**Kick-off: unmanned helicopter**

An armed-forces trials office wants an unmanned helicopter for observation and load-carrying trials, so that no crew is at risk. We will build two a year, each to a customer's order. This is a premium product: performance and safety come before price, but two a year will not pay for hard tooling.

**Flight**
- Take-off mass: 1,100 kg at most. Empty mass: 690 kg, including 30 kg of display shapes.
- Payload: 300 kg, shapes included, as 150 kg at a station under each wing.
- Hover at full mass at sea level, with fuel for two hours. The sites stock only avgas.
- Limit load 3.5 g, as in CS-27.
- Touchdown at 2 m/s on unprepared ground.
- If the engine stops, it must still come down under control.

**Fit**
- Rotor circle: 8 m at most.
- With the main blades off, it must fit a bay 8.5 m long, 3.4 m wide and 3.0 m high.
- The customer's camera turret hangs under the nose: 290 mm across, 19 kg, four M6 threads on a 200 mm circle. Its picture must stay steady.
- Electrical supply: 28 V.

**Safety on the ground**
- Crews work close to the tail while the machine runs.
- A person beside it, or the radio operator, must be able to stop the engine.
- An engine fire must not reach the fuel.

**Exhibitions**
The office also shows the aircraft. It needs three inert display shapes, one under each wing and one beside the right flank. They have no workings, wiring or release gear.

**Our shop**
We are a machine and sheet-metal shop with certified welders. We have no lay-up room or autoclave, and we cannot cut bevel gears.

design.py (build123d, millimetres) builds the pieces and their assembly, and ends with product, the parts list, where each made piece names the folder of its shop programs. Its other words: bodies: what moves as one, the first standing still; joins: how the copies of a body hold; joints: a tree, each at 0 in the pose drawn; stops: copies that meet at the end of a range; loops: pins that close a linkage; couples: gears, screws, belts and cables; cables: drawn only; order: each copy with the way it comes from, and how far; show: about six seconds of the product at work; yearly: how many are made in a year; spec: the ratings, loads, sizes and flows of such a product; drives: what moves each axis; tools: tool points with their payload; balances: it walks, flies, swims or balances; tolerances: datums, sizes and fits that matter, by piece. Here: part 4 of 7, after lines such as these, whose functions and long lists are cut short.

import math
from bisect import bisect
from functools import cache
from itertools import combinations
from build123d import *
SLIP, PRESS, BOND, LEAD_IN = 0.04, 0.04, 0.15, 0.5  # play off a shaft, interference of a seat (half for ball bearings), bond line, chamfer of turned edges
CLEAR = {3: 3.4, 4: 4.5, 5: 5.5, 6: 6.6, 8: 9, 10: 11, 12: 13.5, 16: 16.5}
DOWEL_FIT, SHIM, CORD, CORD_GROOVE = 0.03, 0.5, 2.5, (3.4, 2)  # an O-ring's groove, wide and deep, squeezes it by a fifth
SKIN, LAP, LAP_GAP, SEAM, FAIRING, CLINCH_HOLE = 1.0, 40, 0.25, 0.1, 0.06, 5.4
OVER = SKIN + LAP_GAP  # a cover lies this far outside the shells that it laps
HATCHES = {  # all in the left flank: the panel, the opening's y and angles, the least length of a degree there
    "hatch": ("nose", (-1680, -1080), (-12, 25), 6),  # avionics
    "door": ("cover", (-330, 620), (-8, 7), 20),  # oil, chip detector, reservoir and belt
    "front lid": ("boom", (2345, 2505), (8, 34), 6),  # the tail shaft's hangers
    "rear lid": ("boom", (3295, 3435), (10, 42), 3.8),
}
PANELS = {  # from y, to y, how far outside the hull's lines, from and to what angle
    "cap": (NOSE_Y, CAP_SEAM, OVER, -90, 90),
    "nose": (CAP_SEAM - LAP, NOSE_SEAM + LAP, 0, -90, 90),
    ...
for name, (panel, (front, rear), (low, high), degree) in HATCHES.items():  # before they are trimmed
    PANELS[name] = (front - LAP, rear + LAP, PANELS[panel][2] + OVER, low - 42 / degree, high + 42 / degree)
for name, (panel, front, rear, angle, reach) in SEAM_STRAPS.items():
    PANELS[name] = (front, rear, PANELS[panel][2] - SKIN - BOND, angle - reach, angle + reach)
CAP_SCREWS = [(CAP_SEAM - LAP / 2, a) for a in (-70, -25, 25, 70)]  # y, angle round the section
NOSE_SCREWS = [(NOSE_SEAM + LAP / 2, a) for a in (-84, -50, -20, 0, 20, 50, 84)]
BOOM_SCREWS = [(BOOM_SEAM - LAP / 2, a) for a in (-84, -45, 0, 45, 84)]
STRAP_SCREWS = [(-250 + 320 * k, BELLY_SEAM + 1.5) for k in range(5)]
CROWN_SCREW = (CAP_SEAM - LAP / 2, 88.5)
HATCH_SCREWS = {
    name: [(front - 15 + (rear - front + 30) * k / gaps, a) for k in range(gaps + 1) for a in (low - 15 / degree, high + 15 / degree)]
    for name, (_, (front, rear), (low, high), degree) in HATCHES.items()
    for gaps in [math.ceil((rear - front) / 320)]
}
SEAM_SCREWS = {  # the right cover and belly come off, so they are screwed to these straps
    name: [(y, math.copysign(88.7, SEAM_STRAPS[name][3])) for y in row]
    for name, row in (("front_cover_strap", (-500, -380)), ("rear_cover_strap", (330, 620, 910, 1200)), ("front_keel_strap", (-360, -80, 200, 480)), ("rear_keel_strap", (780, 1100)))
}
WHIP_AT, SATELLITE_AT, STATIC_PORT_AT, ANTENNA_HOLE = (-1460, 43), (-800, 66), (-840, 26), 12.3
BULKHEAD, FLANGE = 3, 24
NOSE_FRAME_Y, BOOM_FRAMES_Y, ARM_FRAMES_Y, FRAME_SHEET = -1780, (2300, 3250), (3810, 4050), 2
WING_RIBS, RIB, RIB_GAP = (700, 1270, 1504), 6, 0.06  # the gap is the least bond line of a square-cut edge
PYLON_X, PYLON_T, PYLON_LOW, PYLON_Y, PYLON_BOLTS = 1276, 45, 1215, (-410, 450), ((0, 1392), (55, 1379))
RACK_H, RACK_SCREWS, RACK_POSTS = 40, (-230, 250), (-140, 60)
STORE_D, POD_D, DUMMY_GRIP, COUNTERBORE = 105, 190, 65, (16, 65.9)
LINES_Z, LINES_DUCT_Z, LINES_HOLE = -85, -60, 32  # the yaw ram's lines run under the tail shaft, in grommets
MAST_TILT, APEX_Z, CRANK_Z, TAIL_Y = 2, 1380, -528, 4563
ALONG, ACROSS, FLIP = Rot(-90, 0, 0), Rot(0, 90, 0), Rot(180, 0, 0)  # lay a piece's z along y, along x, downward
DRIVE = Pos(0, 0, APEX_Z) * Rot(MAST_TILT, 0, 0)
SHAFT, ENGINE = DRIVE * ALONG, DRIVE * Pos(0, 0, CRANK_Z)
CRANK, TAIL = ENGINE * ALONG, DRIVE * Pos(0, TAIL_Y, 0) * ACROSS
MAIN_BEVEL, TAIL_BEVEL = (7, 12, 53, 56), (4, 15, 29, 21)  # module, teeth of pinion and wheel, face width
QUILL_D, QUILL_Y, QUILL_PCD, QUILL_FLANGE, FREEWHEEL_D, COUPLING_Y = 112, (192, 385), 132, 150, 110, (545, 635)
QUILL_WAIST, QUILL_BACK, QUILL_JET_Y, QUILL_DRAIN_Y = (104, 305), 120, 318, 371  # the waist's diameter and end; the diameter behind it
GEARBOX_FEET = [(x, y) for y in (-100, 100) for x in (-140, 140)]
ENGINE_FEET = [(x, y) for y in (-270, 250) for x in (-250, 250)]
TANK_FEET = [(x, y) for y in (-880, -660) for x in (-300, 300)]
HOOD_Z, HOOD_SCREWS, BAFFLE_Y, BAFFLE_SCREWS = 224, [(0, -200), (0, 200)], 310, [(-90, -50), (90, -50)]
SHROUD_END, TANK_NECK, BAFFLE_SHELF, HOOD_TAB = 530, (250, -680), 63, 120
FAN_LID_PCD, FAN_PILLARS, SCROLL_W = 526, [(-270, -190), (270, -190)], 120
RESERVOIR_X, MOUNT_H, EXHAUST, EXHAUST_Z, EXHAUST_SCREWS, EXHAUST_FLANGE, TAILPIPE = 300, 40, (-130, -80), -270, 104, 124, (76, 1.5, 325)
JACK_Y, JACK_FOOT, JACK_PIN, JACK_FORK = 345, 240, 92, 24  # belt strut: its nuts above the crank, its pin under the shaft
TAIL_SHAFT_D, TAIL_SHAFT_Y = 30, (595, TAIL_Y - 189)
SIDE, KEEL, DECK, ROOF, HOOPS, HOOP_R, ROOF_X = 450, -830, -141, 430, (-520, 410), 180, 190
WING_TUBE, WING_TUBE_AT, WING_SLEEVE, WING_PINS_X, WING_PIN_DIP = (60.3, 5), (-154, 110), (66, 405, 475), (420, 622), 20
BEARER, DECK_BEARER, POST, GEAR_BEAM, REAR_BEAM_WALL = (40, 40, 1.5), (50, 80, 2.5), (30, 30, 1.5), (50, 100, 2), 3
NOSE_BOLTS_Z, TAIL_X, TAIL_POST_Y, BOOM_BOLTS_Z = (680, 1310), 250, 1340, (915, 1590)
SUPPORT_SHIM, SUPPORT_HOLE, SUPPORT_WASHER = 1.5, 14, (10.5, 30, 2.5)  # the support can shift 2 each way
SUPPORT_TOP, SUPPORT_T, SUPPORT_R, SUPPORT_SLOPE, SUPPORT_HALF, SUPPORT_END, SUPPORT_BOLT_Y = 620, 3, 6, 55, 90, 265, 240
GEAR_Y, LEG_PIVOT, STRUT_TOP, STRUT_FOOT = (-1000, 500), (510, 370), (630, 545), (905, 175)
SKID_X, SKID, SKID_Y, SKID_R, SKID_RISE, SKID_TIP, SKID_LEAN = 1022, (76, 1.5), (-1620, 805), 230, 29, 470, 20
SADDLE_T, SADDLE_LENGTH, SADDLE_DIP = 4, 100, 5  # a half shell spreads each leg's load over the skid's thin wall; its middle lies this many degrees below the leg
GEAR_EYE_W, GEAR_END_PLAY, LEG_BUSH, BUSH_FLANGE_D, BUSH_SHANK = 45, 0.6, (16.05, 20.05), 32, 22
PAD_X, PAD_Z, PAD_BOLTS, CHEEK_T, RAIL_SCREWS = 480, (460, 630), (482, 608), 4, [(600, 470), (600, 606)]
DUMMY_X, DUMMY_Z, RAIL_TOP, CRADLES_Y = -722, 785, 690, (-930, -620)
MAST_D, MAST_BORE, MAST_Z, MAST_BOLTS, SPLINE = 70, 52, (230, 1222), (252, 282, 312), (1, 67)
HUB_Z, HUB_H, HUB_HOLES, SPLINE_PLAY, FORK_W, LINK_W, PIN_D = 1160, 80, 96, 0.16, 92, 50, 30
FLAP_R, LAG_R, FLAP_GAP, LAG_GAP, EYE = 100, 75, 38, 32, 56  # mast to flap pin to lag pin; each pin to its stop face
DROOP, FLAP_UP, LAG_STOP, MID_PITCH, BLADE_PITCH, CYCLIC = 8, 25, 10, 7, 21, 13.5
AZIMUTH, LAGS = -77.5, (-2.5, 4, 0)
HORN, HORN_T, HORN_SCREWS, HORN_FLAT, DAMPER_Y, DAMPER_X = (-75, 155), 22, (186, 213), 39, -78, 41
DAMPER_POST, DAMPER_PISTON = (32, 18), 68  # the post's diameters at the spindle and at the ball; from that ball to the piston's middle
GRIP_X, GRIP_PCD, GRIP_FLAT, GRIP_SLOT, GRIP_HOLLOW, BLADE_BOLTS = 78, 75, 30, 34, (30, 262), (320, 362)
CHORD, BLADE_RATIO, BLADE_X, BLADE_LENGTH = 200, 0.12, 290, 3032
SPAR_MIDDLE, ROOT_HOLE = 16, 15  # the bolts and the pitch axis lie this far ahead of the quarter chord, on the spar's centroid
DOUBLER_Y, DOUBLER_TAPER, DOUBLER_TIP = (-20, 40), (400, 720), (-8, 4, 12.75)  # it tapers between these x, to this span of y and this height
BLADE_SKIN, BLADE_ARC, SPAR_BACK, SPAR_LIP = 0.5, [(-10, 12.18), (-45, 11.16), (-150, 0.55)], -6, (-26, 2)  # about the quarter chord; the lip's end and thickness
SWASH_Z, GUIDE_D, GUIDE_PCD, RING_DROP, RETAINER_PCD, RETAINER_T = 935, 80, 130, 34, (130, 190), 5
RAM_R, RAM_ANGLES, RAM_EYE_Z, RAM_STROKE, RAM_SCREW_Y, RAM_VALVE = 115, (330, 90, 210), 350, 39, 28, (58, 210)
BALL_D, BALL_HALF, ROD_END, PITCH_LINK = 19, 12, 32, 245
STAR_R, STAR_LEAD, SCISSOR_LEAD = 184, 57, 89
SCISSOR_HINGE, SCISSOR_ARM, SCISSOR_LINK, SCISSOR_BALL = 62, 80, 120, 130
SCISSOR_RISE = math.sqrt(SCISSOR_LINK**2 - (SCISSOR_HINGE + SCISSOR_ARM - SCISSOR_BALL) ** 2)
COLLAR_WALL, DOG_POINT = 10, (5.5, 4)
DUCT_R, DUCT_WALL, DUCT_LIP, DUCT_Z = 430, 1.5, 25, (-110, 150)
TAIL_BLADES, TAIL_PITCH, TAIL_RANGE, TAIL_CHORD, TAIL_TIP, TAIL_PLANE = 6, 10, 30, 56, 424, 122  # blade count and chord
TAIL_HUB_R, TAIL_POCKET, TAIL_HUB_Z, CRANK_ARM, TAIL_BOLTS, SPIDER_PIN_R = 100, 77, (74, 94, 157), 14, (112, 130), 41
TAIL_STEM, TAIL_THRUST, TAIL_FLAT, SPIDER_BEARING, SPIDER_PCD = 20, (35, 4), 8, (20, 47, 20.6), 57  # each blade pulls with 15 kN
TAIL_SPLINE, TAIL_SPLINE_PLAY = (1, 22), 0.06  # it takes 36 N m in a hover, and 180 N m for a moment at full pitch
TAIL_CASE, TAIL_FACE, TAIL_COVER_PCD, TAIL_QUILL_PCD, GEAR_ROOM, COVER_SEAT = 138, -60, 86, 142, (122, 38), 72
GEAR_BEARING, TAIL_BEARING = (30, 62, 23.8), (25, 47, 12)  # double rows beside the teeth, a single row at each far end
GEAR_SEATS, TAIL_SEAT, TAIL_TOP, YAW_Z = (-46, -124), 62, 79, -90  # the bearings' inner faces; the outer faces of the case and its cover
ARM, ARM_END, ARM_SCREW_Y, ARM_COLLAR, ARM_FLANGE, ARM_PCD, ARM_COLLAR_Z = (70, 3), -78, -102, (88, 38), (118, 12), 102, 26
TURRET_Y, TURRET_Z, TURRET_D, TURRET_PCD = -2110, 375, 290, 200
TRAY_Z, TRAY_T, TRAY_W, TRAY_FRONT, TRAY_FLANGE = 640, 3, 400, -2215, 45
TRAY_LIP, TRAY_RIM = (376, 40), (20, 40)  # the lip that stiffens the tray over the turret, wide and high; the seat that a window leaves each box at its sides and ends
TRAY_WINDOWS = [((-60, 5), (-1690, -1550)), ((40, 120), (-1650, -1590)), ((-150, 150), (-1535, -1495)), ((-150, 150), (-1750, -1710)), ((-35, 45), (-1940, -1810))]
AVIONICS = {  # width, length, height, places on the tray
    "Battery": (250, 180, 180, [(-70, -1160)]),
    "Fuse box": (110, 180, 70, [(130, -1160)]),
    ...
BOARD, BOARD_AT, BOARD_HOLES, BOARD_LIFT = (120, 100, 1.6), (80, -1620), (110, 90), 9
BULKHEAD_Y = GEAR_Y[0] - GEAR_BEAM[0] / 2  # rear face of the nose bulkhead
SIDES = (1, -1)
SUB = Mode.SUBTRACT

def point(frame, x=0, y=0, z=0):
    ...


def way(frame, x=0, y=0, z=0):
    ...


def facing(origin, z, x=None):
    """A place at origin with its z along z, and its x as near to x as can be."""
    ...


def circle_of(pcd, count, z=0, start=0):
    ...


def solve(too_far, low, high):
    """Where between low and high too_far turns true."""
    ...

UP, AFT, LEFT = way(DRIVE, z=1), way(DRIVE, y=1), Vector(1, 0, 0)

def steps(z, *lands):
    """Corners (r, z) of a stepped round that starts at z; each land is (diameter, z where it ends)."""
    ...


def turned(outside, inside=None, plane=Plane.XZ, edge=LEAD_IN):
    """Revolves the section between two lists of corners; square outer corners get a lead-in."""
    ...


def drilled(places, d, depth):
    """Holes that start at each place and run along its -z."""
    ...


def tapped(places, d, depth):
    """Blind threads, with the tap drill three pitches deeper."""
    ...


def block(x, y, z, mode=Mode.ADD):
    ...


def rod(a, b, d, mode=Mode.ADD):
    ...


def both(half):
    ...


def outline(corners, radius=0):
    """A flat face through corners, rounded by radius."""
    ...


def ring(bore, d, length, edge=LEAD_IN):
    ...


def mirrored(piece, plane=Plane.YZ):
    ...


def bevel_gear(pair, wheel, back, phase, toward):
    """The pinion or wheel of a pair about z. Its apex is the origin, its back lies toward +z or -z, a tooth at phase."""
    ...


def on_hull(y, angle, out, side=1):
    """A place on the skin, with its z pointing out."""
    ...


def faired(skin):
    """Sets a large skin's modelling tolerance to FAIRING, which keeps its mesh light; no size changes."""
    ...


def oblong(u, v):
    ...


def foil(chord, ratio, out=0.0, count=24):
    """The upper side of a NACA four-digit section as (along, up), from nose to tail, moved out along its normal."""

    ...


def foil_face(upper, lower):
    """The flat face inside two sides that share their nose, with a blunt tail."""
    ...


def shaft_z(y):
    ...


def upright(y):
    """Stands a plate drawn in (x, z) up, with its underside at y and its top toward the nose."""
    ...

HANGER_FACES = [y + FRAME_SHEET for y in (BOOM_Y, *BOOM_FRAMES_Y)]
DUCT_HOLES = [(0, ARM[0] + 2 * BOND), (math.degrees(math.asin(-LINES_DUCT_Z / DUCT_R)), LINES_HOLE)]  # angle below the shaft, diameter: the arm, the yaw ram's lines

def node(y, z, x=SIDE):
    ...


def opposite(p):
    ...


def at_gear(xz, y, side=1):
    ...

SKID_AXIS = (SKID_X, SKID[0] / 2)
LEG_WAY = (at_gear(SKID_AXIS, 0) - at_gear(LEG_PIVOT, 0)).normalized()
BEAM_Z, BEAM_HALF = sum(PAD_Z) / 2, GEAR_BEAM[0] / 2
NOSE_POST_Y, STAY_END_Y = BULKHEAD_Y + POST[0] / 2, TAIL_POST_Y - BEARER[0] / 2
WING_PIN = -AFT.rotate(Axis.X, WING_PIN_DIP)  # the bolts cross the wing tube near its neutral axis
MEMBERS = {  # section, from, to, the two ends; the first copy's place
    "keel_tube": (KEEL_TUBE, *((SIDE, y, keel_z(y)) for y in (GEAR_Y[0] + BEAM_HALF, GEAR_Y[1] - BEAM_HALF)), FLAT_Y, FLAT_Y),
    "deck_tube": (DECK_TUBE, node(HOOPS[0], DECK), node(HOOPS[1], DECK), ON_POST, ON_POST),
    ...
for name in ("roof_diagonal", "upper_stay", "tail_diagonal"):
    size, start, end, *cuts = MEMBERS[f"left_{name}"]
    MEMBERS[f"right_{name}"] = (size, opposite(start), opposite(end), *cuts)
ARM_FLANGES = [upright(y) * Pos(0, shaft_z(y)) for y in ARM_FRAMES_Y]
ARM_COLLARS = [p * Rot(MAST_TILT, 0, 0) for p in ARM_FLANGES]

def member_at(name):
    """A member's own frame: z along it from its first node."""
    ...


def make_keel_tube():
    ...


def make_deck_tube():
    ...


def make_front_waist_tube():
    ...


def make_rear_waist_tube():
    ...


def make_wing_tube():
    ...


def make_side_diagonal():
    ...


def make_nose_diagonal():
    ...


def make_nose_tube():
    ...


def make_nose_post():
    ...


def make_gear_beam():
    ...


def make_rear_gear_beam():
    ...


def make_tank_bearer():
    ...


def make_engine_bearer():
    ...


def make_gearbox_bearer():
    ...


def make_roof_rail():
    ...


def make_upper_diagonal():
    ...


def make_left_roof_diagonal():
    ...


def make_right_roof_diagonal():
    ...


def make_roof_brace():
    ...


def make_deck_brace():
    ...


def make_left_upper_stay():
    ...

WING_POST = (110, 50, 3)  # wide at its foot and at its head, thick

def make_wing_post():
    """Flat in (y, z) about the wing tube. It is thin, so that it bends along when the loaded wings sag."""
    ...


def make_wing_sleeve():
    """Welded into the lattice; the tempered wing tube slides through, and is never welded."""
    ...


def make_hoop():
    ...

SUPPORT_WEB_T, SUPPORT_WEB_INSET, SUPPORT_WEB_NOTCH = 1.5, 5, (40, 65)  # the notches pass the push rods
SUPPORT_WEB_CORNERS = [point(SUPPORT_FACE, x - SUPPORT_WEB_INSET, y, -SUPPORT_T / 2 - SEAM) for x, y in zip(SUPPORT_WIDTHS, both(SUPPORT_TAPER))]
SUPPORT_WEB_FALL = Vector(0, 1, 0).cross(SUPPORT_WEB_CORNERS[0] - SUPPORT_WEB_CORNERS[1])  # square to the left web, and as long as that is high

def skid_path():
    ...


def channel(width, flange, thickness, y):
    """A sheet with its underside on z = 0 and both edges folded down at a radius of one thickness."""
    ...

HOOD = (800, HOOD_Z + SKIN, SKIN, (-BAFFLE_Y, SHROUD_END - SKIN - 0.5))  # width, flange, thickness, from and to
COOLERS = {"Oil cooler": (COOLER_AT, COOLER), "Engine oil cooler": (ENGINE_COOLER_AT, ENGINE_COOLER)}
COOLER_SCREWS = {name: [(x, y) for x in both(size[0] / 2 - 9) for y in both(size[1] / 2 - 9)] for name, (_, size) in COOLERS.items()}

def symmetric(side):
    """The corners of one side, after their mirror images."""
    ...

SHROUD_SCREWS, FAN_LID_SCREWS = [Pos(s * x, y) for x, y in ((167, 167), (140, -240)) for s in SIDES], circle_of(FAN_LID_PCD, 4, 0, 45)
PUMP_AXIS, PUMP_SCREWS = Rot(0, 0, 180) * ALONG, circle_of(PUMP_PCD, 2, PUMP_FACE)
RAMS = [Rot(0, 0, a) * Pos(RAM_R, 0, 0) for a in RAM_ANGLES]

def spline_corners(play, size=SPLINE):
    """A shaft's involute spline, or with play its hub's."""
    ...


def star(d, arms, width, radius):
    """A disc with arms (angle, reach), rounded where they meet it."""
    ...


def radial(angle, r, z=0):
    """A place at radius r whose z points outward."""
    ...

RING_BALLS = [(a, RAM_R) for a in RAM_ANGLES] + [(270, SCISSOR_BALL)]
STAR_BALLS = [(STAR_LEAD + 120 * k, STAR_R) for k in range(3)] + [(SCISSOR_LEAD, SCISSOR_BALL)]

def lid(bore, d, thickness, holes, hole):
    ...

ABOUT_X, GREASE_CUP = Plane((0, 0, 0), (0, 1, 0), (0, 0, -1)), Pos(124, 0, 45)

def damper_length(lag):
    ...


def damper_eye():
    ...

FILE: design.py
def make_damper_body():
    with BuildPart() as part:
        room = [damper_length(lag) - DAMPER_PISTON for lag in both(LAG_STOP)]
        turned(steps(11, (8, 24), (36, 84)), steps(11, (0, room[0] - 5), (28, room[1] + 5), (12, 84)))
        damper_eye()
    return part.part


def make_damper_rod():
    with BuildPart() as part:
        turned(steps(11, (8, 16), (12 - SLIP, DAMPER_PISTON - 5), (28 - SLIP, DAMPER_PISTON + 5)))
        damper_eye()
    return part.part


def blade_face(chord, ratio, out=0.0):
    """A section in (x, y) about its quarter chord, nose toward +x, with a tail 1.2 thick."""
    side = [(chord / 4 - along, up + 0.6 * max(along, 0) / chord) for along, up in foil(chord, ratio, out, 16)]
    face = foil_face(*([Vector(x, s * y) for x, y in side] for s in SIDES))
    return face if face.normal_at().Z > 0 else -face


def blade_arc():
    return Edge.make_three_point_arc(*BLADE_ARC)


def under_skins(depth):
    """All that lies deeper than this under the outside of both skins."""
    arc = blade_arc()
    with BuildSketch() as lens:
        for s, mode in zip(SIDES, (Mode.ADD, Mode.INTERSECT)):
            with Locations((arc.arc_center.X, s * arc.arc_center.Y)):
                Circle(arc.radius - depth, mode=mode)
    return lens.sketch


def behind(x):
    return outline(oblong((-CHORD, x), both(20)))


def blade_section():
    """The solid nose bears the pull, and balances the blade ahead of its quarter chord against flutter; the skins lap on its two lips."""
    rebates, hollow = behind(BLADE_ARC[0][0] + SEAM) - under_skins(BLADE_SKIN + SEAM), behind(SPAR_BACK) & under_skins(BLADE_SKIN + SEAM + SPAR_LIP[1])
    with BuildSketch() as section:
        add(blade_face(CHORD, BLADE_RATIO))
        for room in (behind(SPAR_LIP[0]), rebates, hollow):
            add(room, mode=SUB)
    return section.sketch


def core_section():
    return under_skins(BLADE_SKIN + SEAM) & outline(oblong((-138, SPAR_LIP[0] - SEAM), both(20)))


def along_blade(section):
    extrude(Plane.YZ.offset(BLADE_X) * section, BLADE_LENGTH, (1, 0, 0))


def make_blade_skin():
    arc = blade_arc()
    inside = Edge.make_three_point_arc(*(Vector(p) + (arc.arc_center - Vector(p)).normalized() * BLADE_SKIN for p in BLADE_ARC))
    with BuildPart() as part:
        along_blade(Face(Wire([arc, inside, *(Edge.make_line(arc @ t, inside @ t) for t in (0, 1))])))
    return part.part


def make_blade_core():
    """Rigid foam"""
    section = core_section()
    with BuildPart() as part:
        along_blade(section)
    return part.part


def make_main_blade():
    """The nose spar, milled from bar"""
    section = blade_section()
    with BuildPart() as part:
        along_blade(section)
        drilled([(x, SPAR_MIDDLE, 20) for x in BLADE_BOLTS], ROOT_HOLE, 40)
    return faired(part.part)


def doubler_section():
    with BuildSketch() as section:
        add(outline(oblong(DOUBLER_Y, (5, GRIP_SLOT / 2))))
        add(blade_face(CHORD, BLADE_RATIO, BOND), mode=SUB)
    return section.sketch


@cache
def make_root_doubler():
    """It thins and narrows to a tip of 0.5 by 12, so that its bond takes the pull up gradually: 1 N/mm2 of shear on average, 9 at the tip."""
    section, (start, end), (*tip, height) = doubler_section(), DOUBLER_TAPER, DOUBLER_TIP
    with BuildPart() as part:
        extrude(Plane.YZ.offset(BLADE_X) * section, end - BLADE_X, (1, 0, 0))
        split(bisect_by=Plane((end, 0, height), z_dir=(GRIP_SLOT / 2 - height, 0, end - start)), keep=Keep.BOTTOM)
        for wide, narrow in zip(DOUBLER_Y, tip):
            extrude(outline([(start, wide), (end, narrow), (end, 2 * wide)]), GRIP_SLOT, mode=SUB)
        drilled([(x, SPAR_MIDDLE, 20) for x in BLADE_BOLTS], ROOT_HOLE, 20)
    return part.part


def make_lower_root_doubler():
    return mirrored(make_root_doubler(), Plane.XY)


# ================================================================ tail gearbox and rotor
# At full pitch the teeth carry 7.2 kN, and 1310 N/mm2 on their flanks before load factors; the gear's near bearing takes half its static rating
TAIL_QUILL_SCREWS = [ALONG * p * FLIP for p in circle_of(TAIL_QUILL_PCD, 4, TAIL_FACE, 45)]
TAIL_HALF, TAIL_BACK = TAIL_CASE / 2, 49  # the box is half filled with gear grease, between sealed bearings
GEAR_NUT_Y, TAIL_FLANGE, COVER_D = GEAR_SEATS[1] - TAIL_BEARING[2], TAIL_QUILL_PCD + 14, TAIL_COVER_PCD + 12


def arm_collar_blank():
    with BuildPart() as part:
        turned(steps(-3, ARM_FLANGE, ARM_COLLAR), steps(-3, (ARM[0] + BOND, ARM_COLLAR[1])))
    return part.part


def make_arm_collar():
    """Six screws hold its slanted flange to an upright frame. It is bonded round the arm, and four more pass through the arm's wall."""
    blank, face = arm_collar_blank(), Rot(-MAST_TILT, 0, 0)
    with BuildPart() as part:
        add(blank)
        split(bisect_by=Plane(face))
        drilled([face * p * FLIP for p in circle_of(ARM_PCD, 6)], 8, ARM_FLANGE[1] + 3)
        drilled([radial(90 * k, ARM_COLLAR[0] / 2, ARM_COLLAR_Z) for k in range(4)], 8, 12)
    return part.part


def make_shaft_socket():
    """Welded to the tail shaft; the gear's spline slides in it."""
    with BuildPart() as part:
        turned(steps(-3, (TAIL_SHAFT_D - 4.1, 0), (TAIL_SHAFT_D - 0.5, 36)))
        extrude(Plane.XY.offset(-3) * outline(spline_corners(TAIL_SPLINE_PLAY, TAIL_SPLINE)), 39, mode=SUB)
    return part.part


def make_shaft_plug():
    """Welded into the tail shaft, so that the coupling's bolt bears on solid steel."""
    with BuildPart() as part:
        turned(steps(TAIL_SHAFT_Y[0] - 3, (TAIL_SHAFT_D - 4.1, COUPLING_Y[1])))
        drilled([radial(0, 20, COUPLING_Y[1] - 16)], 10.1, 40)
    return part.part


def make_tail_case():
    with BuildPart() as part:
        flat = COVER_D / 2
        with BuildSketch(Plane.XZ.offset(-TAIL_BACK)):
            add(outline(symmetric([(flat, -TAIL_HALF), (TAIL_HALF, -flat), (TAIL_HALF, flat), (flat + TAIL_HALF - TAIL_TOP, TAIL_TOP)])))
        extrude(amount=TAIL_BACK - TAIL_FACE - SHIM)
        rod((0, TAIL_FACE, 0), (0, GEAR_ROOM[1], 0), GEAR_ROOM[0], SUB)
        drilled([(0, 0, 0)], COVER_SEAT, TAIL_HALF)
        drilled([FLIP], TAIL_BEARING[1] - PRESS / 2, TAIL_SEAT + TAIL_BEARING[2])
        drilled([FLIP], TAIL_BEARING[1] - 6, TAIL_TOP)
        tapped([p * Pos(0, 0, -SHIM) for p in TAIL_QUILL_SCREWS], 6, 14)
        drilled([Pos(0, TAIL_BACK, 0) * ALONG], 12, 20)
        tapped([FLIP * p for p in circle_of(TAIL_COVER_PCD, 4, TAIL_HALF, 45)], 5, 10)
    return part.part


def make_tail_shim():
    return lid(GEAR_ROOM[0] + 0.6, TAIL_FLANGE, SHIM, circle_of(TAIL_QUILL_PCD, 4, 0, 45), CLEAR[6])


def make_tail_cover():
    (_, d, width), top = GEAR_BEARING, -YAW_Z
    with BuildPart() as part:
        turned(steps(TAIL_SEAT, (COVER_SEAT - SLIP, TAIL_HALF), (COVER_D, top)), steps(TAIL_SEAT, (d - PRESS / 2, TAIL_SEAT + width), (d - 6, top)))
        drilled(circle_of(TAIL_COVER_PCD, 4, top, 45), CLEAR[5], top - TAIL_HALF)
    return part.part


def make_tail_quill():
    (near, far), (_, seat, width) = GEAR_SEATS, GEAR_BEARING
    with BuildPart() as part:
        outside = steps(GEAR_NUT_Y, (ARM[0] - 2 * ARM[1] - 0.4, ARM_END), (74, TAIL_FACE - 8), (TAIL_FLANGE, TAIL_FACE), (GEAR_ROOM[0] - 2 * SLIP, TAIL_FACE + 5), (74, near))
        turned(outside, steps(GEAR_NUT_Y, (TAIL_BEARING[1] - PRESS / 2, far), (41, near - width - 3), (seat - 8, near - width), (seat - PRESS / 2, near)))
        drilled(circle_of(TAIL_QUILL_PCD, 4, TAIL_FACE, 45), CLEAR[6], 8)
        drilled([radial(90 * k, ARM[0] / 2, ARM_SCREW_Y) for k in range(4)], 8, 17)
    return part.part


def make_tail_gear():
    (near, far), end = GEAR_SEATS, GEAR_NUT_Y - 11
    with BuildPart() as part:
        bevel_gear(TAIL_BEVEL, True, near + 3, 90, -1)
        turned(steps(end, (TAIL_BEARING[0], far), (GEAR_BEARING[0] - 0.5, near - GEAR_BEARING[2]), (GEAR_BEARING[0], near), (38, near + 4)))
        extrude(Plane.XY.offset(end - 34) * outline(spline_corners(0, TAIL_SPLINE)), 35)
        drilled([(0, 0, 0)], 70, 32)
    return part.part


def make_tail_pinion():
    """Cut on the hollow rotor shaft, whose spline drives the hub."""
    low, floor, _ = TAIL_HUB_Z
    with BuildPart() as part:
        bevel_gear(TAIL_BEVEL, False, 1 - TAIL_SEAT, 270 + 180 / TAIL_BEVEL[1], -1)
        journals = (GEAR_BEARING[0] + PRESS / 2, -TAIL_SEAT), (38, 2 - TAIL_SEAT), (26, TAIL_SEAT - 6), (30, TAIL_SEAT), (TAIL_BEARING[0] + PRESS / 2, low)
        turned(steps(-TAIL_SEAT - GEAR_BEARING[2], *journals, (20, floor - 2), (18.4, floor), (20, floor + 10)))
        extrude(Plane.XY.offset(low - LEAD_IN) * outline(spline_corners(0, TAIL_SPLINE)), floor - low - 2)
        drilled([(0, 0, floor + 10)], 11, 200)
    return part.part


def tail_hub_blank():
    (low, floor, top), bore = TAIL_HUB_Z, 2 * min(math.hypot(*p) for p in spline_corners(TAIL_SPLINE_PLAY, TAIL_SPLINE))
    with BuildPart() as part:
        turned(steps(low, (33, floor - 8), (2 * TAIL_HUB_R, top)), steps(low, (bore - 0.1, floor), (2 * TAIL_POCKET - 4, top)))
    return part.part


def make_tail_hub():
    blank, (low, floor, top) = tail_hub_blank(), TAIL_HUB_Z
    with BuildPart() as part:
        add(blank)
        with BuildSketch(Plane.XY.offset(floor)) as pocket:
            RegularPolygon(TAIL_POCKET, TAIL_BLADES, major_radius=False, rotation=30)
            fillet(pocket.vertices(), 12)
        extrude(amount=top - floor, mode=SUB)
        extrude(Plane.XY.offset(low) * outline(spline_corners(TAIL_SPLINE_PLAY, TAIL_SPLINE)), floor - low, mode=SUB)
        drilled([radial(60 * k, TAIL_HUB_R, TAIL_PLANE) for k in range(TAIL_BLADES)], 25, 24)
        drilled(circle_of(2 * SPIDER_PIN_R, 2, floor, 90), 8 - DOWEL_FIT, 8)
        tapped(circle_of(184, 3, top, 30), 4, 10)
    return part.part


def make_hub_lid():
    return lid(0, 2 * TAIL_HUB_R, 3, circle_of(184, 3, 0, 30), CLEAR[4])


def make_tail_bush():
    return ring(TAIL_STEM + 0.05, 25.05, TAIL_HUB_R - TAIL_POCKET)


TAIL_COLLAR = TAIL_POCKET - TAIL_THRUST[1] - 0.05  # the grip's collar bears on a needle thrust bearing inside the hub


def tail_grip_blank():
    with BuildPart() as part:
        turned(steps(TAIL_COLLAR - 7, (40, TAIL_COLLAR), (TAIL_STEM - SLIP, 140)), plane=ABOUT_X)
    return part.part


CRANK_PIN = Rot(-TAIL_PITCH, 0, 0) * Pos(TAIL_COLLAR - 0.5, CRANK_ARM, 0) * ACROSS


def make_tail_grip():
    blank = tail_grip_blank()
    with BuildPart() as part:
        add(blank)
        extrude(Plane.XZ * outline(oblong((TAIL_HUB_R - 4, 150), both(4)), 3.5), 15, both=True, mode=SUB)
        for s in SIDES:
            block((TAIL_HUB_R + 4, 150), both(15), (s * TAIL_FLAT, s * 15), SUB)
        drilled([CRANK_PIN * Pos(0, 0, 1)], 6 - DOWEL_FIT, 9)
        drilled([(x, 0, 15) for x in TAIL_BOLTS], 6, 30)
    return part.part


def tail_blade_section():
    with BuildSketch() as section:
        add(Rot(0, 0, 180) * blade_face(TAIL_CHORD, 0.15))
        Rectangle(200, 8, mode=Mode.INTERSECT)  # flats for the grip
        add(outline([(8, -2.8), (31, -1), (31, 1), (8, 2.8)], 0.6), mode=SUB)
    return section.sketch


TAIL_BLADE_X = (TAIL_HUB_R + 0.2, TAIL_TIP - 1)


def make_tail_blade():
    section = tail_blade_section()
    with BuildPart() as part:
        extrude(Plane.YZ.offset(TAIL_BLADE_X[0]) * section, TAIL_BLADE_X[1] - TAIL_BLADE_X[0], (1, 0, 0))
        drilled([(x, 0, 5) for x in TAIL_BOLTS], 6, 10)
    return part.part


SPIDER_SEAT = -6  # the pitch bearing's inner face; the blades load it with 1.6 kN in a hover and 3 kN at full pitch
SPIDER_TOP = SPIDER_SEAT + SPIDER_BEARING[2]


def spider_blank():
    with BuildPart() as part:
        outside = steps(-8, (128, -3.05), (110, 3.05), (128, 8), (SPIDER_PCD + 10, SPIDER_TOP))
        turned(outside, steps(-8, (SPIDER_BEARING[1] - 6, SPIDER_SEAT), (SPIDER_BEARING[1] - PRESS / 2, SPIDER_TOP)))
    return part.part


def make_spider():
    """The blades' crank pins ride in the groove of its six arms."""
    blank, plan = spider_blank(), star(98, [(12 + 60 * k, 70) for k in range(TAIL_BLADES)], 22, 5.5)
    with BuildPart() as part:
        add(blank)
        extrude(plan, SPIDER_TOP, both=True, mode=Mode.INTERSECT)
        drilled(circle_of(2 * SPIDER_PIN_R, 2, 8, 90), 8.1, 16)
        tapped(circle_of(SPIDER_PCD, 4, SPIDER_TOP, 45), 4, 9)
    return part.part


def double_row(bore, d, width, is_inner):
    """The balls, drawn with the outer ring, run in the inner ring's groove and carry thrust both ways."""
    play = 0.05 * (not is_inner)
    shoulder = bore + 0.4 * (d - bore) + 2 * play
    raceway = steps(0, (shoulder, 3 + play), (shoulder - 4, width - 3 - play), (shoulder, width))
    with BuildPart() as part:
        turned(*((raceway, steps(0, (bore, width))) if is_inner else (steps(0, (d, width)), raceway)), edge=0.3)
    return part.part


def make_spider_retainer():
    return lid(SPIDER_BEARING[1] - 6, SPIDER_PCD + 11, 3, circle_of(SPIDER_PCD, 4, 0, 45), CLEAR[4])


def make_spider_sleeve():
    """One goes into each side of the bearing, on the slim pitch rod; they end short of each other, so that the nut clamps the inner ring."""
    bore, _, width = SPIDER_BEARING
    with BuildPart() as part:
        turned(steps(-2, (bore + 6, 0), (bore + 0.01, width / 2 - 0.3)), edge=0)
        drilled([(0, 0, width)], 8.1, 2 * width)
    return part.part


YAW_STROKE = round(CRANK_ARM * math.sin(math.radians(TAIL_RANGE)), 1)  # blade pitch from -20 to +40
YAW_PISTON = (YAW_Z - 37, YAW_Z - 19)


def make_pitch_rod():
    foot, head = YAW_PISTON[1], TAIL_PLANE + SPIDER_TOP
    with BuildPart() as part:
        turned(steps(foot - 12, (8, foot - 2.5), (6.2, foot), (10, TAIL_PLANE - 8), (8, head - 2), (6.2, head + 0.5), (8, head + 12)))
    return part.part


def make_yaw_ram_body():
    (low, high), end = YAW_PISTON, YAW_Z - 59
    with BuildPart() as part:
        turned(steps(end, (50, YAW_Z - 10), (COVER_D, YAW_Z)), steps(end, (0, low - YAW_STROKE), (30, high + YAW_STROKE), (10.1, YAW_Z)))
        block((20, 52), both(16), (end + 3, end + 41))  # servo valve and position sensor
        drilled(circle_of(TAIL_COVER_PCD, 4, YAW_Z, 45), CLEAR[5], 10)
    return part.part


def make_yaw_piston():
    with BuildPart() as part:
        turned(steps(YAW_PISTON[0], (30 - SLIP, YAW_PISTON[1])))
        drilled([(0, 0, YAW_PISTON[1])], 8, 15)
    return part.part


# ================================================================ nose bay
def box_feet(name):
    return [(0, y) for y in both(AVIONICS[name][1] / 2 - 20)]


TRAY_SCREWS = [(x, y + dy) for name in AVIONICS for x, y in AVIONICS[name][3] for _, dy in box_feet(name)]
TURRET_SCREWS = [Pos(0, TURRET_Y) * p for p in circle_of(TURRET_PCD, 4, 0, 45)]
BOARD_FEET = [(x, y) for x in both(BOARD_HOLES[0] / 2) for y in both(BOARD_HOLES[1] / 2)]
TRAY = (TRAY_W, TRAY_FLANGE, TRAY_T, (TRAY_FRONT, BULKHEAD_Y - BULKHEAD))


def make_tray():
    (width, height), bend = TRAY_LIP, TRAY_FRONT - TRAY_T
    with BuildPart() as part:
        channel(*TRAY)
        with BuildSketch(Plane.YZ):
            add(outline(oblong((bend - 2 * TRAY_T, bend + height), (0, 2 * height)), 2 * TRAY_T))
            add(outline(oblong((bend - TRAY_T, bend + 2 * height), (TRAY_T, 3 * height)), TRAY_T), mode=SUB)
            add(outline(oblong((bend - height, TRAY_FRONT), (0, height))), mode=Mode.INTERSECT)
        extrude(amount=width / 2, both=True)
        with BuildSketch():
            for across, along in TRAY_WINDOWS:
                add(outline(oblong(across, along), 15))
            for box_width, box_length, _, places in AVIONICS.values():
                if box_length > 100:
                    with Locations(*places):
                        RectangleRounded(box_width - 2 * TRAY_RIM[0], box_length - 2 * TRAY_RIM[1], 15)
        extrude(amount=TRAY_T, mode=SUB)
        drilled([Pos(x, y, TRAY_T) for x, y in TRAY_SCREWS] + [p * Pos(0, 0, TRAY_T) for p in TURRET_SCREWS], CLEAR[6], TRAY_T)
        drilled([(BOARD_AT[0] + x, BOARD_AT[1] + y, TRAY_T) for x, y in BOARD_FEET], 4.2, TRAY_T)
        drilled([(0, TURRET_Y, TRAY_T)], 50, TRAY_T)
    return part.part


def sockets(name):
    """The mouths of a box's keyed sockets."""
    width, length, height, _ = AVIONICS[name]
    return [(x, y, height + 14) for y in (both(length / 4) if length > 150 else [0]) for x in both(width / 4)]


def small_sockets(name):
    """The mouths of the antennas' sockets, or of the static pressure's nipple."""
    _, length, height, _ = AVIONICS[name]
    return [(x, length / 2 - 12, height + 10) for x in {"Radio": both(12), "Inertial unit": [0], "Flight computer": [0]}.get(name, ())]


def avionics(name):
    width, length, height, _ = AVIONICS[name]
    with BuildPart() as part:
        extrude(outline(oblong(both(width / 2), both(length / 2)), 8), height)
        for x, y, z in sockets(name):
            rod((x, y, height), (x, y, z), 24)
        for x, y, z in small_sockets(name):
            rod((x, y, height), (x, y, z), 10)
        tapped([Pos(x, y) * FLIP for x, y in box_feet(name)], 6, 12)
    return part.part


def make_power_board():
    with BuildPart() as part:
        block(both(BOARD[0] / 2), both(BOARD[1] / 2), (0, BOARD[2]))
        drilled([(x, y, BOARD[2]) for x, y in BOARD_FEET], 3.2, BOARD[2])
    return part.part


def make_stop_button():
    with BuildPart() as part:
        turned(steps(-40, (22, 0), (28, 2), (19, 2.5)))
    return part.part


def make_whip_antenna():
    with BuildPart() as part:
        turned(steps(-16, (12, 0), (22, 8), (12, 110), (5, 300)))
    return part.part


def skin_dome(d, height):
    with BuildPart() as part:
        turned(steps(-16, (12, 0), (d, height)), edge=0)
        fillet(part.edges().sort_by(Axis.Z)[-1], 0.8 * height)
    return part.part


def grommet(hole, wall):
    with BuildPart() as part:
        turned(steps(-3, (hole + 6, 0), (hole, wall), (hole + 6, wall + 3)), steps(-3, (hole - 6, wall + 3)), edge=0)
    return part.part


def make_turret_base():
    """The turret's three parts lie about the middle of its ball."""
    top = TRAY_Z - TURRET_Z
    with BuildPart() as part:
        turned(steps(160, (TURRET_D, top), (30, top + 16)), steps(160, (120, 185), (0, top + 16)))
        tapped(circle_of(TURRET_PCD, 4, top, 45), 6, 12)
    return part.part

def make_turret_yoke():
    r = TURRET_D / 2
    with BuildPart() as part:
        with BuildSketch(Plane.XZ):
            with BuildLine():
                RadiusArc((0, -r), (r, 0), -r)
                Polyline((r, 0), (r, 159.8), (59.95, 159.8), (59.95, 184.8), (0, 184.8), (0, -r))
            make_face()
        revolve(axis=Axis.Z)
        with BuildSketch(Plane.XY) as room:
            Circle(r + 2)
            add(outline(oblong(both(88), (0, r + 5))), mode=Mode.INTERSECT)
        revolve(axis=Axis.X, mode=SUB)
        block(both(88), both(r + 5), (-r - 5, 70), SUB)
        rod((-105, 0, 0), (105, 0, 0), 40, SUB)
        drilled([facing(Vector(s * 100, y, z).normalized() * (r + 1), (s * 100, y, z)) for s in SIDES for y, z in ((-100, -5), (-70, -72), (70, -72), (100, -5))], 8, 4)
    return part.part


LENSES = (-42, 22, 40), (32, 32, 50)  # x, z and diameter of the two round windows


def make_turret_ball():
    with BuildPart() as part:
        Sphere(TURRET_D / 2, rotation=(0, 90, 0))
        block(both(87.8), (-120, 150), both(150), Mode.INTERSECT)
        rod((-104.8, 0, 0), (104.8, 0, 0), 39.9)
        for x, z, d in LENSES:
            drilled([facing((x, -120, z), (0, -1, 0))], d, 6)
        block((-18, 26), (-120, -114), (-64, -14), SUB)  # thermal camera
    return part.part


def make_thermal_window():
    with BuildPart() as part:
        block((-17.9, 25.9), (-118, -114), (-63.9, -14.1))
    return part.part


def lens(d):
    with BuildPart() as part:
        rod((0, 0, 0), (0, 0, 4), d - 0.2)
    return part.part


# ================================================================ standard parts
CAP_HEAD = {3: 5.5, 4: 7, 5: 8.5, 6: 10, 8: 13, 10: 16, 12: 18, 14: 21}
SOCKET = {3: 2.5, 4: 3, 5: 4, 6: 5, 8: 6, 10: 8, 12: 10, 14: 12}
SHOULDER = {6: (5, 9.5, 10, 4.5), 8: (6, 11, 13, 5.5), 10: (8, 13, 16, 7)}  # ISO 7379: thread and its length, head and its height
FITTED_THREAD = {12: 22.5, 14: 24}
NUT = {5: (8, 4.7, 6.2), 6: (10, 5.2, 7), 8: (13, 6.8, 9.2), 10: (16, 8.4, 11.4), 12: (18, 10.8, 14.4), 14: (21, 12.8, 17), 16: (24, 8, 8)}  # flats, hexagon, height


def hexagon(flats, z, height, mode=Mode.ADD):
    with BuildSketch(Plane.XY.offset(z)) as plan:
        RegularPolygon(flats / 2, 6, major_radius=False)
    extrude(plan.sketch, height, mode=mode)


@cache
def screw(d, length):
    with BuildPart() as part:
        turned(steps(-length, (d, 0), (CAP_HEAD[d], d)), edge=0)
        hexagon(SOCKET[d], d / 2, d, SUB)
    return part.part


@cache
def shoulder_screw(d, length):
    thread, reach, head, height = SHOULDER[d]
    with BuildPart() as part:
        turned(steps(-length - reach, (thread, -length), (d - DOWEL_FIT, 0), (head, height)), edge=0)
        hexagon(d / 2, height / 2, d, SUB)
    return part.part


def fitted_bolt(d, length):
    """DIN 609: its ground shank, 1 over the thread, reaches through the shear planes."""
    with BuildPart() as part:
        turned(steps(-length, (d, FITTED_THREAD[d] - length), (d + 1, 0)), edge=0)
        hexagon(NUT[d][0], 0, 0.63 * d)
    return part.part


def button_screw(d, length):
    with BuildPart() as part:
        turned(steps(-length, (d, 0), (1.9 * d, 0.55 * d)), edge=0)
        fillet(part.edges().sort_by(Axis.Z)[-1], 0.47 * d)
        hexagon(0.625 * d, 0.2 * d, d, SUB)
    return part.part


def clinch_nut():
    with BuildPart() as part:
        turned(steps(-0.9, (CLINCH_HOLE, 0), (7.9, 2)), steps(-0.9, (4, 2)), edge=0)
    return part.part


def set_screw(d, length, dog=None):
    with BuildPart() as part:
        turned(steps(-length - dog[1], (dog[0], -length), (d, 0)) if dog else steps(-length, (d, 0)))
        hexagon(d / 2, -d / 2, d, SUB)
    return part.part


@cache
def nut(d):
    with BuildPart() as part:
        hexagon(NUT[d][0], 0, NUT[d][1])
        rod((0, 0, 0), (0, 0, NUT[d][2]), 0.9 * NUT[d][0])
        drilled([(0, 0, NUT[d][2])], d, NUT[d][2])
    return part.part


@cache
def shaft_nut(d, outside, height):
    with BuildPart() as part:
        turned(steps(0, (outside - 4, 1), (outside, height)), steps(0, (d, height)))
        with PolarLocations(outside / 2, 4):
            Box(3.6, 5, 3 * height, mode=SUB)
    return part.part


@cache
def pin(d, length):
    with BuildPart() as part:
        turned(steps(0, (d, length)))
    return part.part


def o_ring(bore, cord):
    with BuildPart() as part:
        Torus((bore + cord) / 2, cord / 2)
    return part.part


@cache
def inner(bore, d, width):
    return ring(bore, bore + 0.4 * (d - bore), width)


@cache
def outer(bore, d, width):
    """The outer ring with the rolling elements and seals, which stand back from its faces."""
    race, rim = bore + 0.4 * (d - bore) + 0.1, d - 0.3 * (d - bore)
    with BuildPart() as part:
        turned(steps(0, (d, width)), steps(0, (rim, 0.5), (race, width - 0.5), (rim, width)))
    return part.part


def sideways(x):
    """Stands a plate drawn in (y, z) up, with its underside at x."""
    return Location(Plane.YZ.offset(x))


def left_and_right(x, thickness):
    return [sideways(x), sideways(-x - thickness)]


def lifted(places, z):
    return [p * Pos(0, 0, z) for p in places]


def under(bolts, grip):
    """The places of these bolts' nuts."""
    return [p * Pos(0, 0, -grip) * FLIP for p in bolts]


def toward(a, b):
    """At ball a, with z toward ball b and x along a's bolt."""
    return facing(a.position, b.position - a.position, way(a, z=1))


def titled(name):
    return name.replace("_", " ").capitalize()


ROTOR = DRIVE * Rot(0, 0, AZIMUTH)
RING, STAR = DRIVE * Pos(0, 0, SWASH_Z), ROTOR * Pos(0, 0, SWASH_Z)
FLAP_PINS = [ROTOR * p for p in circle_of(2 * FLAP_R, 3, HUB_Z)]
LINKS = [p * Rot(0, DROOP, 0) for p in FLAP_PINS]
SPINDLES = [p * Pos(LAG_R, 0, 0) * Rot(0, 0, lag) for p, lag in zip(LINKS, LAGS)]
HINGES = [p * Rot(90, 0, 0) for p in FLAP_PINS] + [p * Pos(LAG_R, 0, 0) for p in LINKS]
ON_STAR = [STAR * radial(a, r) for a, r in STAR_BALLS]
ON_RING = [RING * radial(a, r, -RING_DROP) for a, r in RING_BALLS]
ON_RAMS = [DRIVE * ram * Pos(0, 0, RAM_EYE_Z) * ACROSS for ram in RAMS]
GRIPS = [s * Rot(solve(lambda a: (point(s * Rot(a, 0, 0), *HORN) - b.position).length > PITCH_LINK, -10, 20), 0, 0) for s, b in zip(SPINDLES, ON_STAR)]
BLADES = [p * Pos(0, -SPAR_MIDDLE) for p in GRIPS]
ON_HORNS = [p * Pos(*HORN) * ALONG for p in GRIPS]
DAMPER_INNER = lifted(HINGES[:3], -DAMPER_Y)
DAMPER_OUTER = [p * Pos(DAMPER_X, DAMPER_Y) * Rot(90, 0, 0) for p in SPINDLES]
COLLARS = [STAR * Rot(0, 0, SCISSOR_LEAD) * Pos(0, 0, SCISSOR_RISE), RING * Rot(0, 0, 270) * Pos(0, 0, -RING_DROP - SCISSOR_RISE)]
SHOULDERS, KNEES = ([p * Pos(r, 0, 0) * ALONG for p in COLLARS] for r in (SCISSOR_HINGE, SCISSOR_HINGE + SCISSOR_ARM))
ROD_FEET, ROD_HEADS, SCISSOR_ENDS = ON_STAR[:3] + ON_RAMS, ON_HORNS + ON_RING[:3], [ON_STAR[3], ON_RING[3]]
BALLS, BALL_MATES = ROD_FEET + ROD_HEADS + SCISSOR_ENDS, ROD_HEADS + ROD_FEET + KNEES
TAIL_ARMS = [TAIL * p for p in circle_of(0, TAIL_BLADES, TAIL_PLANE)]
TAIL_GRIPS = [p * Rot(TAIL_PITCH, 0, 0) for p in TAIL_ARMS]
HANGERS = [Pos(0, y + 10, shaft_z(y + 10)) * ALONG for y in HANGER_FACES]
CORNERS = [Pos(0, y, 0) * Rot(0, 0, turn) for turn in (0, 180) for y in GEAR_Y]  # left front, left rear, right front, right rear
LEG_PINS, STRUT_TOPS, STRUT_FEET = ([c * Pos(at_gear(p, 0)) * Rot(90 * s, 0, 0) for c, s in zip(CORNERS, (1, -1, -1, 1))] for p in (LEG_PIVOT, STRUT_TOP, STRUT_FOOT))
LEG_EYES = lifted(LEG_PINS, -GEAR_EYE_W / 2)
FLANGED_BUSHES = [p * end * Pos(0, 0, GEAR_EYE_W / 2) for p in LEG_PINS[::2] for end in (Pos(), FLIP)]
STRUTS = [c * facing(at_gear(STRUT_FOOT, 0), at_gear(STRUT_TOP, 0) - at_gear(STRUT_FOOT, 0), (0, -1, 0)) for c in CORNERS]
RIGHT_GEAR = Pos(at_gear(LEG_PIVOT, 0, -1)) * Rot(0, 180 - 2 * LEG_WAY.get_angle(LEFT), 0) * Pos(-at_gear(LEG_PIVOT, 0))
SKIDS = [Pos(at_gear(SKID_AXIS, 0, s)) * Rot(0, -s * SKID_LEAN, 0) for s in SIDES]
SADDLES = [c * facing(at_gear(SKID_AXIS, 0), (0, 1, 0), -LEG_WAY.rotate(Axis.Y, -SADDLE_DIP)) for c in CORNERS]
SKID_ENDS = [facing(skid_path()[k], skid_path()[k] - skid_path()[1]) for k in (0, 2)]
RACKS = [Pos(s * (PYLON_X + PYLON_T / 2), 0, PYLON_LOW) for s in SIDES]
POD = RACKS[0] * Pos(0, 0, -RACK_H - POD_D / 2) * ALONG
BAY = DRIVE * Pos(0, sum(HOOPS) / 2)
BEARER_BOLTS = [DRIVE * Pos(*p, KEEL - BEARER[1] / 2) for p in TANK_FEET]
MOUNT_JACKS = [DRIVE * Pos(*p, KEEL + BEARER[1] / 2) for p in ENGINE_FEET]
DECK_BOLTS = [DRIVE * Pos(*p, DECK - DECK_BEARER[1] / 2) for p in GEARBOX_FEET + [(RESERVOIR_X, y) for _, y in GEARBOX_FEET[::2]]]
CRADLE_BOLTS = [Pos(DUMMY_X + x, y, RAIL_TOP - 50) for y in CRADLES_Y for x in both(28)]
NOSE_BOLTS = [upright(BULKHEAD_Y - BULKHEAD) * Pos(x, z) for x in both(SIDE) for z in NOSE_BOLTS_Z]
BOOM_BOLTS = [upright(STAY_END_Y) * Pos(x, z) for x in both(TAIL_X) for z in BOOM_BOLTS_Z]
SUPPORT_GRIP = POST[0] + SUPPORT_SHIM + SUPPORT_T + SUPPORT_WASHER[2]
SUPPORT_BOLTS = [DRIVE * Pos(x, y, ROOF - POST[0] / 2 + SUPPORT_GRIP) for x in both(ROOF_X) for y in both(SUPPORT_BOLT_Y)]
SUPPORT_WEB_AT = facing((SUPPORT_WEB_CORNERS[0].X, 0, SUPPORT_WEB_CORNERS[0].Z), SUPPORT_WEB_FALL, (0, -1, 0)) * Pos(0, 0, -SUPPORT_WEB_T)
SUPPORT_WEBS = [DRIVE * Rot(0, 0, turn) * SUPPORT_WEB_AT for turn in (0, 180)]
TUBE_BOLTS, SPAR_BOLTS = ([facing(node(*WING_TUBE_AT, s * x) + WING_PIN * (d / 2), WING_PIN) for s in SIDES] for x, d in zip(WING_PINS_X, (WING_SLEEVE[0], WING_TUBE[0])))
LUG_BOLTS = [facing((s * (PYLON_X + PYLON_T), *p), (s, 0, 0)) for s in SIDES for p in PYLON_BOLTS]
COUPLING_BOLT = SHAFT * Pos(25, 0, COUPLING_Y[1] - 16) * ACROSS
ON_TRAY, TURRET, DUMMY = Pos(0, 0, TRAY_Z + TRAY_T), Pos(0, TURRET_Y, TURRET_Z), Pos(DUMMY_X, 0, DUMMY_Z)
RAIL_ENDS = [upright(GEAR_Y[0] - BEAM_HALF - CHEEK_T), upright(GEAR_Y[1] + BEAM_HALF + CHEEK_T + 5)]
RAIL_BOLTS = [end * Pos(-x, z) * p for end, p in zip(RAIL_ENDS, (Pos(0, 0, 5), FLIP)) for x, z in RAIL_SCREWS]
SHELLS = {"cap": "nose cap", "nose": "nose shell", "cover": "cover", "belly": "belly", "boom": "boom shell"}
NUT_ROWS = (("nose shell", CAP_SCREWS + NOSE_SCREWS, 0), ("boom shell", BOOM_SCREWS, 0), ("belly strap", STRAP_SCREWS, PANELS["strap"][2]))
SKIN_FIXINGS = [(f"{side} {name}-1", at, out, s) for side, s in zip(("Left", "Right"), SIDES) for name, row, out in NUT_ROWS for at in row]
SKIN_FIXINGS += [("Left nose shell-1", CROWN_SCREW, 0, 1)]
SKIN_FIXINGS += [(f"Left {SHELLS[panel]}-1", at, PANELS[panel][2], 1) for name, (panel, *_) in HATCHES.items() for at in HATCH_SCREWS[name]]
SKIN_FIXINGS += [(f"{titled(name)}-1", at, PANELS[name][2], -1) for name, row in SEAM_SCREWS.items() for at in row]
SKIN_FITTINGS = [on_hull(*at, SKIN, s) for at, s in ((WHIP_AT, 1), (WHIP_AT, -1), (SATELLITE_AT, -1), (STATIC_PORT_AT, -1))]
SKIN_SCREWS = [on_hull(*at, OVER * (1 + (out == OVER)) + SKIN, s) for _, at, out, s in SKIN_FIXINGS]
SKIN_NUTS = [on_hull(*at, out - SEAM / 2, s) * FLIP for _, at, out, s in SKIN_FIXINGS]
LINE_GROMMETS = [upright(y + FRAME_SHEET) * Pos(0, shaft_z(y) + LINES_Z) for y in BOOM_FRAMES_Y + ARM_FRAMES_Y]
DUCT_GROMMET = TAIL * Rot(0, 0, DUCT_HOLES[1][0]) * upright(0.5 - DUCT_R)  # its groove has room for the wall's curve
QUILL_COLLAR, JACK_BOLT = SHAFT * Pos(0, 0, JACK_Y) * Rot(0, 0, 90), DRIVE * Pos(JACK_FORK / 2, JACK_Y, -JACK_PIN) * ACROSS
SET_SCREW, COLLAR_BOLT = QUILL_COLLAR * radial(180, QUILL_BACK / 2 + COLLAR_WALL), COLLARS[0] * radial(90, MAST_D / 2 + COLLAR_WALL)
DOG_SCREWS = [COLLARS[1] * radial(a, GUIDE_D / 2 + 12) for a in both(90)]
PUMP, FAN_CASE = DRIVE * PUMP_AXIS, CRANK * Pos(0, 0, SHROUD_END)
ON_HOOD = {name: ENGINE * Pos(*at, HOOD_Z + HOOD[2]) for name, (at, _) in COOLERS.items()}
UNDER_COOLERS = [ON_HOOD[name] * Pos(*p, -HOOD[2]) * FLIP for name in COOLERS for p in COOLER_SCREWS[name]]
HORN_BOLTS = [g * Pos(x, HORN_FLAT + 19) * ALONG for g in GRIPS for x in HORN_SCREWS]
FAN_CASE_NUTS = [FAN_CASE * p for p in lifted(SHROUD_SCREWS, SKIN) + under(FAN_LID_SCREWS, -SKIN - SCROLL_W)]
SPIDER = TAIL * Pos(0, 0, TAIL_PLANE)
ARM_SCREWS = [TAIL * ALONG * radial(90 * k, ARM[0] / 2, ARM_SCREW_Y) for k in range(4)]
ARM_CROSS_SCREWS = [collar * radial(90 * k, ARM_COLLAR[0] / 2, ARM_COLLAR_Z) for collar in ARM_COLLARS for k in range(4)]
ARM_FLANGE_SCREWS = [flange * p * FLIP for flange in ARM_FLANGES for p in circle_of(ARM_PCD, 6, -FRAME_SHEET)]
TOOTH_SEATS = [TAIL * ALONG * Pos(0, 0, GEAR_SEATS[0]) * FLIP, TAIL * FLIP * Pos(0, 0, TAIL_SEAT)]  # of the tail gear, and of its pinion
FAR_SEATS = [TAIL * ALONG * Pos(0, 0, GEAR_NUT_Y), TAIL * Pos(0, 0, TAIL_SEAT)]
LOCK_NUTS = under(SPAR_BOLTS, WING_TUBE[0]) + under(LUG_BOLTS, PYLON_T + RIB) + under([COUPLING_BOLT], 50) + lifted([SPIDER], SPIDER_TOP + 2) + under(RAIL_BOLTS, 5 + CHEEK_T)
LOCK_NUTS += under(TUBE_BOLTS, WING_SLEEVE[0])


def on_tray(name):
    return [ON_TRAY * Pos(*p) for p in AVIONICS[name][3]]


def pair(name):
    """A lattice member's place, and that of its twin on the right."""
    return [Pos(x, 0, 0) * member_at(name) for x in (0, -2 * Vector(MEMBERS[name][1]).X)]


def slanted_pair(name):
    """The same for a member that also runs sideways; its twin is turned over."""
    _, a, b, (along, _), _ = MEMBERS[name]
    own, twin = (facing(side(a), side(b) - side(a), side(along)) for side in (Vector, opposite))
    return [member_at(name), twin * own.inverse() * member_at(name)]


def bearers(name, feet):
    return [Pos(AFT * (y - feet[0][1])) * member_at(name) for _, y in feet[::2]]


def make_hanger():
    """A self-aligning flange unit, about the middle of its insert."""
    with BuildPart() as part:
        with BuildSketch(Plane.XY.offset(-10)):
            Ellipse(58, 36)
        extrude(amount=12)
        Cylinder(35, 20)
        Sphere(22 + SLIP, mode=SUB)
        drilled([(x, 0, 2) for x in both(45)], 8, 12)
    return part.part


def placed(piece, places):
    return [place * piece for place in places]


if __name__ == "__main__":
    assembly = Compound(children=[
        *placed(make_keel_tube(), pair("keel_tube")),  # Keel tube
        *placed(make_deck_tube(), pair("deck_tube")),  # Deck tube
        *placed(make_hoop(), [DRIVE * Pos(0, y) for y in HOOPS]),  # Hoop
        *placed(make_front_waist_tube(), pair("front_waist_tube")),  # Front waist tube
        *placed(make_rear_waist_tube(), pair("rear_waist_tube")),  # Rear waist tube
        *placed(make_wing_post(), [DRIVE * p * Pos(*WING_TUBE_AT) for p in left_and_right(SIDE - WING_POST[2] / 2, WING_POST[2])]),  # Wing post
        member_at("wing_tube") * make_wing_tube(),  # Wing tube
        *placed(make_wing_sleeve(), [facing(node(*WING_TUBE_AT, 0), LEFT * s, WING_PIN) for s in SIDES]),  # Wing sleeve
        *placed(make_side_diagonal(), [DRIVE * Rot(0, 0, a) * DRIVE.inverse() * p for a in (0, 180) for p in pair("side_diagonal")]),  # Side diagonal
        *placed(make_upper_diagonal(), [BAY * Rot(0, 0, a) * BAY.inverse() * p for a in (0, 180) for p in pair("upper_diagonal")]),  # Upper diagonal
        member_at("left_roof_diagonal") * make_left_roof_diagonal(),  # Left roof diagonal
        member_at("right_roof_diagonal") * make_right_roof_diagonal(),  # Right roof diagonal
        *placed(make_roof_brace(), slanted_pair("roof_brace")),  # Roof brace
        *placed(make_deck_brace(), slanted_pair("deck_brace")),  # Deck brace
        *placed(make_nose_diagonal(), pair("nose_diagonal")),  # Nose diagonal
        *placed(make_nose_tube(), pair("nose_tube")),  # Nose tube
        *placed(make_nose_post(), pair("nose_post")),  # Nose post
        member_at("gear_beam") * make_gear_beam(),  # Gear beam
        member_at("rear_gear_beam") * make_rear_gear_beam(),  # Rear gear beam
        *placed(make_tank_bearer(), bearers("tank_bearer", TANK_FEET)),  # Tank bearer
        *placed(make_engine_bearer(), bearers("engine_bearer", ENGINE_FEET)),  # Engine bearer
        *placed(make_gearbox_bearer(), bearers("gearbox_bearer", GEARBOX_FEET)),  # Gearbox bearer
        *placed(make_roof_rail(), pair("roof_rail")),  # Roof rail
        member_at("left_upper_stay") * make_left_upper_stay(),  # Left upper stay
